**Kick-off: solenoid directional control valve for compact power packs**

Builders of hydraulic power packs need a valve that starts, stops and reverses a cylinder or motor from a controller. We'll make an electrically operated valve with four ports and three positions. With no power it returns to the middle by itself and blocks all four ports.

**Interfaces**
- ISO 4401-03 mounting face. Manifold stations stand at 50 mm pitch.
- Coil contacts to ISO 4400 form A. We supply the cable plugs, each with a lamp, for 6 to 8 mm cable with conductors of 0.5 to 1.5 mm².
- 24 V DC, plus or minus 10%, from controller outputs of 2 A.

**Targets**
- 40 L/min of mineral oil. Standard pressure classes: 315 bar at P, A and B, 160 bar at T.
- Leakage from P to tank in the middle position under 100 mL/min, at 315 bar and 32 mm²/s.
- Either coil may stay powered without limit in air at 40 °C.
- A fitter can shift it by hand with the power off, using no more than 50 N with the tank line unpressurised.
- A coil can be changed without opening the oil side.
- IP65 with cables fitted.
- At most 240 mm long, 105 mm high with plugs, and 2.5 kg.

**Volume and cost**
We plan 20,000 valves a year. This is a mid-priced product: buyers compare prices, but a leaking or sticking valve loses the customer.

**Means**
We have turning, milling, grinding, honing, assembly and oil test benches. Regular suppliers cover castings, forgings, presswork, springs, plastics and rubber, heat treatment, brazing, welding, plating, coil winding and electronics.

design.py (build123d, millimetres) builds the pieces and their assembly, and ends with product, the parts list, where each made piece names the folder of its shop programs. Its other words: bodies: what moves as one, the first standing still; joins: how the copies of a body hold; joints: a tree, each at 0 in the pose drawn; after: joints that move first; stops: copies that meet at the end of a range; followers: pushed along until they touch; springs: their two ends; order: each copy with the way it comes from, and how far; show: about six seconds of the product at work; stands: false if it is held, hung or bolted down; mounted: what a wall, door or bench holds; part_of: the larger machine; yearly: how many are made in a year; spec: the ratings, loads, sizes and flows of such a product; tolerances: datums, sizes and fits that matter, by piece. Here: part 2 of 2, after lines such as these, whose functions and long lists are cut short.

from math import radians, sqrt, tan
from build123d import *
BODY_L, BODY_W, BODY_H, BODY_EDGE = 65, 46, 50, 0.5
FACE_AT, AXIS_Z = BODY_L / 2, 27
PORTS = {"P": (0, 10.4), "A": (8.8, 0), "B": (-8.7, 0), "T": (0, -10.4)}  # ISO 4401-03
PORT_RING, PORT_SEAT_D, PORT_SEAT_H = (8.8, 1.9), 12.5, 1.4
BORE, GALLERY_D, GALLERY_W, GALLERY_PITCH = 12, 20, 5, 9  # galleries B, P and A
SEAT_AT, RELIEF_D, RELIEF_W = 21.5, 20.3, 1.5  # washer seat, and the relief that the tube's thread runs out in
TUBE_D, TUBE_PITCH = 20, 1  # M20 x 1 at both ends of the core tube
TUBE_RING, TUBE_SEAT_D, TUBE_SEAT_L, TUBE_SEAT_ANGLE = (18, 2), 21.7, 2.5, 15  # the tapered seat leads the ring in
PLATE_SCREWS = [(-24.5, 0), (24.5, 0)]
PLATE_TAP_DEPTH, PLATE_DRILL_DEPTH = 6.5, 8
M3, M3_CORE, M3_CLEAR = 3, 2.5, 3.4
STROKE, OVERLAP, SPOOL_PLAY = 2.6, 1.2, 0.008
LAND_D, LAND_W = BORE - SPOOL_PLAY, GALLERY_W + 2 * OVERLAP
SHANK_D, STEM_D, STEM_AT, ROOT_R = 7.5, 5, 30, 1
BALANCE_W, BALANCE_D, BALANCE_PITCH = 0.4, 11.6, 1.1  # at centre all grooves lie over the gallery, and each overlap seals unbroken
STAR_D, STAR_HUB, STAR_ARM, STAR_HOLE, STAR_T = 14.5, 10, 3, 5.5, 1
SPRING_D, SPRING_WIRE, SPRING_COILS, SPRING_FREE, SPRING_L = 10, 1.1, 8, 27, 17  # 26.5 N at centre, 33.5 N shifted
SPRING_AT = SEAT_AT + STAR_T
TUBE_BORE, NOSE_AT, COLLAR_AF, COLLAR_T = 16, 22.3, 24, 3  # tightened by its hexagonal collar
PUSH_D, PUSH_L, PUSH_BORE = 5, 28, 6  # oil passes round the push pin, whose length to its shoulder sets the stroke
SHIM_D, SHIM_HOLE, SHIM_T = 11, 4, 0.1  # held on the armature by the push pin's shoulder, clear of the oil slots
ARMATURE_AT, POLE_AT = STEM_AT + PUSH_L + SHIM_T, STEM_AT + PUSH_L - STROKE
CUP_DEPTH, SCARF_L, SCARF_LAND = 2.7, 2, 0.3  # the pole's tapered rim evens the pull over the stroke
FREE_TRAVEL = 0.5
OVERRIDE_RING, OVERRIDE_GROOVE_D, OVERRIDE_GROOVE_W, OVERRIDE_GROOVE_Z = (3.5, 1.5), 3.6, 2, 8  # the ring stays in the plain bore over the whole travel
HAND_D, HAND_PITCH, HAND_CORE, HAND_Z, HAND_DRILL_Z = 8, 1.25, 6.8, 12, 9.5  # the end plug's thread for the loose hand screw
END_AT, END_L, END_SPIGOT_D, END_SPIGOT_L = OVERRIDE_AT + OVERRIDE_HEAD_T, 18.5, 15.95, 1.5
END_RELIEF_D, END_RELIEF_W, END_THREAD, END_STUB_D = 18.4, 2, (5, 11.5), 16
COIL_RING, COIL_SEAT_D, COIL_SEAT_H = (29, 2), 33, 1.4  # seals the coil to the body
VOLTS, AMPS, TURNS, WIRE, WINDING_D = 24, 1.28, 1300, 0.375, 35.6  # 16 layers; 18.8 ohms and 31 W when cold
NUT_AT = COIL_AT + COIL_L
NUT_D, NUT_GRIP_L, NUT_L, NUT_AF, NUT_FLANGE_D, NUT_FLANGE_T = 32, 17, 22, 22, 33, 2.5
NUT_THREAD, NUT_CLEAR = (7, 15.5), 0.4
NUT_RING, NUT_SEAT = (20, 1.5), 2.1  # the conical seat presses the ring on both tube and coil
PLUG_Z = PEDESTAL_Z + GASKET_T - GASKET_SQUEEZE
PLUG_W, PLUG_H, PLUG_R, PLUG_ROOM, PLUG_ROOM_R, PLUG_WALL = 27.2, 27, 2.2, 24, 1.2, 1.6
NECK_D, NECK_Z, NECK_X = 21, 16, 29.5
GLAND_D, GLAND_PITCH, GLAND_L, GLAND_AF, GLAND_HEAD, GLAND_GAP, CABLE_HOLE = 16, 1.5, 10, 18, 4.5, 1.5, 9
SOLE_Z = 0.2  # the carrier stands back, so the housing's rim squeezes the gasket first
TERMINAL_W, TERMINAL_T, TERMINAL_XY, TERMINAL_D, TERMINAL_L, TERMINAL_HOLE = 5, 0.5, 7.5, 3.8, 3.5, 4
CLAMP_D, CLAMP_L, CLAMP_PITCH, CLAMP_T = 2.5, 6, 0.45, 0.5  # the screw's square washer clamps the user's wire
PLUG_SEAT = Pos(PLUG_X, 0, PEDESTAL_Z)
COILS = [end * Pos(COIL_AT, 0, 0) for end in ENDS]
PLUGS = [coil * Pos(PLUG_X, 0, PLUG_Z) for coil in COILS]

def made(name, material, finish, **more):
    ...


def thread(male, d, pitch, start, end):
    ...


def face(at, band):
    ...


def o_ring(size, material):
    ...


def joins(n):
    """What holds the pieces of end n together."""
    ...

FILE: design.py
def steps(n, side):
    """Builds the core tube, coil and plug of end n, and fits them."""
    out, back, up, down = [side, 0, 0], [-side, 0, 0], [0, 0, 1], [0, 0, -1]

    def put(name, way, travel, each=1):
        return {"put": [f"{name}-{each * n - k}" for k in range(each)], "from": way, "travel": travel}

    def group(name, first, *more):
        return {"group": f"{name}-{n}", "steps": [{"put": [first]}, *more]}

    return [
        # O-rings are stretched into their grooves; tubes, nuts and screws turn as they go in
        group("pin", f"Override pin-{n}", put("Override O-ring", out, 15)),
        group("end", f"End plug-{n}", put("@pin", back, 25)),
        group("plunger", f"Push pin-{n}", put("Shim", out, 10), put("Armature", out, 10)),
        group("sleeve", f"Pole piece-{n}", put("Gap ring", out, 10), put("Guide tube", out, 10)),
        group("tube", f"@sleeve-{n}", put("@plunger", out, 65), put("@end", out, 10), put("Tube O-ring", back, 15)),
        group("earth", f"Yoke disc-{2 * n}", put("Earth blade", up, 10)),
        group("coil", f"Bobbin-{n}", {"put": [f"Winding-{n}"], "in_place": "wound"}, put("Power blade", out, 45, 2), put("Yoke shell", out, 50),
              {"put": [f"Yoke disc-{2 * n - 1}"], "from": back, "travel": 10}, put("@earth", out, 30), put("Insert", up, 20),
              put("Coil casing", up, 80), put("Coil O-ring", back, 10)),
        group("lamp", f"Lamp board-{n}", put("Terminal", up, 10, 3), put("Terminal screw", up, 10, 3), put("LED", up, 10),
              put("Socket contact", down, 10, 3), put("Varistor", down, 15)),
        group("plug", f"Contact carrier-{n}", put("@lamp", up, 25), put("Plug housing", up, 30), put("Grommet", out, 20),
              put("Gland washer", out, 15), {**put("Gland nut", out, 12), "lead": GLAND_PITCH, "at": [0, 0, AXIS_Z + PLUG_Z + NECK_Z]}),
        put("Locating pin", out, 10), put("Centring washer", out, 15), put("Centring spring", out, 15), put("@tube", out, 20),
        put("@coil", out, 80), put("Nut O-ring", out, 25), put("Coil nut", out, 25),
        put("Plug gasket", up, 15), put("@plug", up, 15), put("Screw seal", up, 10), put("Plug screw", up, 35),
    ]


SIDES = {1: 1, 2: -1}
MOUTH = {port: [x, y, 3] for port, (x, y) in PORTS.items()}
OVERRIDE_TRAVEL = 2 * STROKE + FREE_TRAVEL

product = {
    "name": "Solenoid directional control valve, 4/3, NG6, 24 V DC",
    "yearly": 20000,
    "part_of": "hydraulic power unit",
    "stands": False,
    "mounted": ["Body-1"],
    "pieces": {
        **made("Body", "cast iron GJL-300", "#2a2a2a paint", threads=[
            *[thread(False, TUBE_D, TUBE_PITCH, [s * (FACE_AT - TUBE_SEAT_L), 0, AXIS_Z], [s * (SEAT_AT + RELIEF_W), 0, AXIS_Z]) for s in (1, -1)],
            *[thread(False, M3, 0.5, [x, y, BODY_H], [x, y, BODY_H - PLATE_TAP_DEPTH]) for x, y in PLATE_SCREWS]]),
        **made("Spool", "bearing steel 100Cr6", "steel"),
        **made("Nameplate", "aluminium 5052-H32", "#2a35b8 paint"),
        **made("Centring washer", "steel DC01", "steel"),
        **made("Centring spring", "spring steel", "steel"),
        **made("Pole piece", "mild steel S235", "zinc steel", threads=[thread(True, TUBE_D, TUBE_PITCH, [0, 0, NOSE_AT - FACE_AT], [0, 0, -TUBE_SEAT_L])]),
        **made("Gap ring", "stainless steel 304", "stainless steel"),
        **made("Guide tube", "mild steel S235", "zinc steel"),
        **made("End plug", "mild steel S235", "zinc steel", threads=[
            thread(True, TUBE_D, TUBE_PITCH, *[[0, 0, z] for z in END_THREAD]),
            thread(False, HAND_D, HAND_PITCH, [0, 0, END_L], [0, 0, HAND_Z])]),
        **made("Shim", "brass C260", "brass"),
        **made("Push pin", "stainless steel 304", "stainless steel"),
        **made("Armature", "free-cutting steel 11SMnPb30", "nickel"),
        **made("Override pin", "brass C360", "brass"),
        **made("Bobbin", "PBT-GF30 V0", "white plastic"),
        **made("Winding", "copper winding", "copper"),
        **made("Yoke shell", "steel DC01", "steel"),
        **made("Yoke disc", "mild steel S235", "tin"),
        **made("Power blade", "brass C260", "tin"),
        **made("Earth blade", "brass C260", "tin"),
        **made("Coil casing", "BMC", "#1c1c1e plastic"),
        **made("Coil nut", "PA6-GF30", "#1c1c1e plastic", threads=[thread(False, TUBE_D, TUBE_PITCH, *[[0, 0, z] for z in NUT_THREAD])]),
        **made("Plug gasket", "rubber NBR", "black rubber"),
        **made("Plug housing", "PC", "clear"),
        **made("Contact carrier", "PA6-GF30 V0", "black plastic"),
        **made("Lamp board", "FR4", "black plastic"),
        **made("Socket contact", "phosphor bronze", "tin", flexible=True),  # only its two prongs spring
        **made("Grommet", "rubber NBR", "light grey rubber"),
        **made("Gland washer", "steel DC01", "zinc steel"),
        **made("Gland nut", "PA6-GF30", "#1c1c1e plastic"),
        "Plate screw": {"bought": "ISO7045 M3x6", "finish": "nickel"},
        "Plug screw": {"bought": "ISO7045 M3x30", "finish": "nickel"},
        "Terminal": {"bought": "solder-in PCB screw terminal M2.5, 0.5 to 1.5 mm2, 10 A", "finish": "tin", "material": "brass", "grams": 0.27,
                     "threads": [thread(False, CLAMP_D, CLAMP_PITCH, [0, 0, TERMINAL_T], [0, 0, -TERMINAL_L])]},
        "Terminal screw": {"bought": "terminal screw M2.5 x 6 with captive square washer", "finish": "zinc steel", "material": "steel", "grams": 0.45,
                           "threads": [thread(True, CLAMP_D, CLAMP_PITCH, [0, 0, 0], [0, 0, CLAMP_T - CLAMP_L])]},
        "Screw seal": {"bought": "NYLON M3"},
        "Insert": {"bought": "INSERT M3x6"},  # knurled and moulded in, not heat set
        "Locating pin": {"bought": "slotted spring pin ISO 8752 3 x 8", "finish": "blackened steel", "material": "spring steel", "grams": 0.3},
        "Port O-ring": o_ring(PORT_RING, "rubber NBR"),
        "Tube O-ring": o_ring(TUBE_RING, "rubber NBR"),
        "Override O-ring": o_ring(OVERRIDE_RING, "rubber FKM"),
        "Coil O-ring": o_ring(COIL_RING, "rubber NBR"),
        "Nut O-ring": o_ring(NUT_RING, "rubber NBR"),
        "LED": {"bought": "red LED lamp 5 mm, 2 V 20 mA", "finish": "#d8203c plastic", "material": "epoxy", "grams": 0.3},
        "Varistor": {"bought": "disc varistor 07D470K, 38 V DC", "finish": "#d6cc3a plastic", "material": "ceramic", "grams": 0.6},
    },
    "bodies": {
        "frame": ["Body-1"],
        "spool": ["Spool-1"],
        **{f"armature {n}": [f"Armature-{n}", f"Push pin-{n}", f"Shim-{n}"] for n in SIDES},
        **{f"washer {n}": [f"Centring washer-{n}"] for n in SIDES},
        **{f"override {n}": [f"Override pin-{n}", f"Override O-ring-{n}"] for n in SIDES},
    },
    # The port rings only cling in their seats, greased, until the subplate squeezes them
    "joins": [*joins(1), *joins(2), *[[f"Port O-ring-{n}", "Body-1", "press"] for n in range(1, 5)]],
    "joints": [
        {"name": "spool", "type": "slide", "on": "frame", "moves": "spool", "at": [0, 0, AXIS_Z], "axis": [1, 0, 0], "range": [-STROKE, STROKE]},
        # Each armature slides in its tube and only pushes the spool; with its coil off it may float back to the override pin
        *[{"name": f"armature {n}", "type": "slide", "on": "spool", "moves": f"armature {n}", "at": [s * ARMATURE_AT, 0, AXIS_Z], "axis": [s, 0, 0],
           "range": [0, STROKE + FREE_TRAVEL]} for n, s in SIDES.items()],
        *[{"name": f"washer {n}", "type": "slide", "on": "frame", "moves": f"washer {n}", "at": [s * SEAT_AT, 0, AXIS_Z], "axis": [s, 0, 0],
           "range": [0, STROKE]} for n, s in SIDES.items()],
        *[{"name": f"override {n}", "type": "slide", "on": "frame", "moves": f"override {n}", "at": [s * END_AT, 0, AXIS_Z], "axis": [-s, 0, 0],
           "range": [0, OVERRIDE_TRAVEL], "after": {"spool": -s * STROKE}} for n, s in SIDES.items()],
    ],
    "stops": [
        *[{"joint": "spool", "at": -s * STROKE, "between": [f"Shim-{n}", f"Pole piece-{n}"]} for n, s in SIDES.items()],
        *[{"joint": f"override {n}", "at": 0, "between": [f"Override pin-{n}", f"End plug-{n}"]} for n in SIDES],
    ],
    "followers": [{"joint": f"washer {n}", "between": [f"Centring washer-{n}", "Spool-1"], "toward": -1} for n in SIDES],
    "springs": [{"copy": f"Centring spring-{n}", "from": [f"washer {n}", [s * SPRING_AT, 0, AXIS_Z]],
                 "to": ["frame", [s * (SPRING_AT + SPRING_L), 0, AXIS_Z]]} for n, s in SIDES.items()],
    "order": [
        {"put": ["Body-1"]},
        {"put": ["Spool-1"], "from": [1, 0, 0], "travel": 65},
        *steps(1, 1), *steps(2, -1),
        {"put": ["Nameplate-1"], "from": [0, 0, 1], "travel": 45},
        {"put": ["Plate screw-1", "Plate screw-2"], "from": [0, 0, 1], "travel": 10},
        {"put": [f"Port O-ring-{n}" for n in range(1, 5)], "from": [0, 0, -1], "travel": 5},
    ],
    "show": [step for way in (-1, 1) for step in (
        {"light": True, "seconds": 0.4}, {"move": {"spool": way * STROKE}, "seconds": 1.2},
        {"light": False, "seconds": 0.4}, {"move": {"spool": 0}, "seconds": 1})],
    "tolerances": {
        # Bores and spools are gauged, graded in steps of 0.002 and paired for 0.006 to 0.010 of play.
        "Body": {"general": "ISO 2768-mK", "datums": [[FACE_AT - 3, 0, 0], [GALLERY_PITCH / 2, 0, AXIS_Z], [FACE_AT, 0, 5]], "features": [
            {"at": [GALLERY_PITCH / 2, 0, AXIS_Z], "d": BORE, "size": [0, 0.005], "ra": 0.2}, {"at": [FACE_AT - 3, 0, 0], "place": 0.02, "ra": 0.8},
            *[face([s * SEAT_AT, STAR_D / 2, AXIS_Z], 0.02) for s in (1, -1)], face([-FACE_AT, 0, 5], 0.03),
            *[face([s * GALLERY_PITCH + e * GALLERY_W / 2, BORE / 2 + 0.5, AXIS_Z], 0.03) for s in (1, -1) for e in (1, -1)]]},
        "Spool": {"features": [
            *[{"at": [LAND_D / 2, 0, s * GALLERY_PITCH + BALANCE_PITCH / 2], "size": [0, 0.005], "ra": 0.2} for s in (1, -1)],
            *[face([SHANK_D / 2 - 0.5, 0, s * SEAT_AT], 0.02) for s in (1, -1)], *[face([0, 0, s * STEM_AT], 0.05) for s in (1, -1)],
            *[face([LAND_D / 2 - 0.5, 0, s * GALLERY_PITCH + e * LAND_W / 2], 0.02) for s in (1, -1) for e in (1, -1)]]},
        "Pole piece": {"datums": [[0, COLLAR_AF / 2 - 0.5, 0], [TUBE_D / 2, 0, 2 * COLLAR_T]], "features": [
            {"at": [TUBE_RING[0] / 2, 0, -TUBE_SEAT_L / 2], "size": "h9", "ra": 1.6}, face([SHIM_D / 2, 0, POLE_AT - FACE_AT], 0.03),
            face([(TUBE_BORE + SCARF_LAND) / 2, 0, POLE_AT + CUP_DEPTH - FACE_AT], 0.03)]},
        "Push pin": {"datums": [[PUSH_D / 2 - 0.3, 0, PUSH_L], [PUSH_D / 2, 0, PUSH_L / 2]], "features": [face([0, 0, 0], 0.03)]},
    },
    "spec": {
        # The watts are those of one cold coil as it shifts the spool; IP65 holds once cables are in the glands.
        "volts": VOLTS, "watts": round(VOLTS * AMPS), "ip": 65, "grams": 2100, "size": [2 * (NUT_AT + NUT_L), BODY_W, AXIS_Z + PLUG_Z + PLUG_H],
        "mates": [["Body-1", "NG6 valve"], *[[f"Coil casing-{n}", "coil A", list((COILS[n - 1] * PLUG_SEAT).position), [0, 0, 1]] for n in SIDES],
                  *[[f"Contact carrier-{n}", "coil plug A", list((PLUGS[n - 1] * Pos(0, 0, SOLE_Z)).position), [0, 0, -1]] for n in SIDES]],
        # Rated is its least pull: warm at 21.6 V it gives 59 N at the start, 66 N as the lands open, and holds with 70 N
        "work": [{"drive": "spool", "by": "motor", "out": "spool", "travel": 2 * STROKE, "newtons": 25, "rated": 58}],
        "loads": [{"in": "Body-1", "bar": 315}, *[{"in": f"{name}-{n}", "bar": 160} for n in SIDES for name in ("Guide tube", "Gap ring")]],
        "flows": [{"of": "mineral oil", "bar": bar, "in": MOUTH[a], "out": MOUTH[b], "open": {"spool": way * STROKE}, "shut": {"spool": 0}, "bore": 6}
                  for a, b, way, bar in (("P", "A", 1, 315), ("B", "T", 1, 160), ("P", "B", -1, 315), ("A", "T", -1, 160))],
    },
}
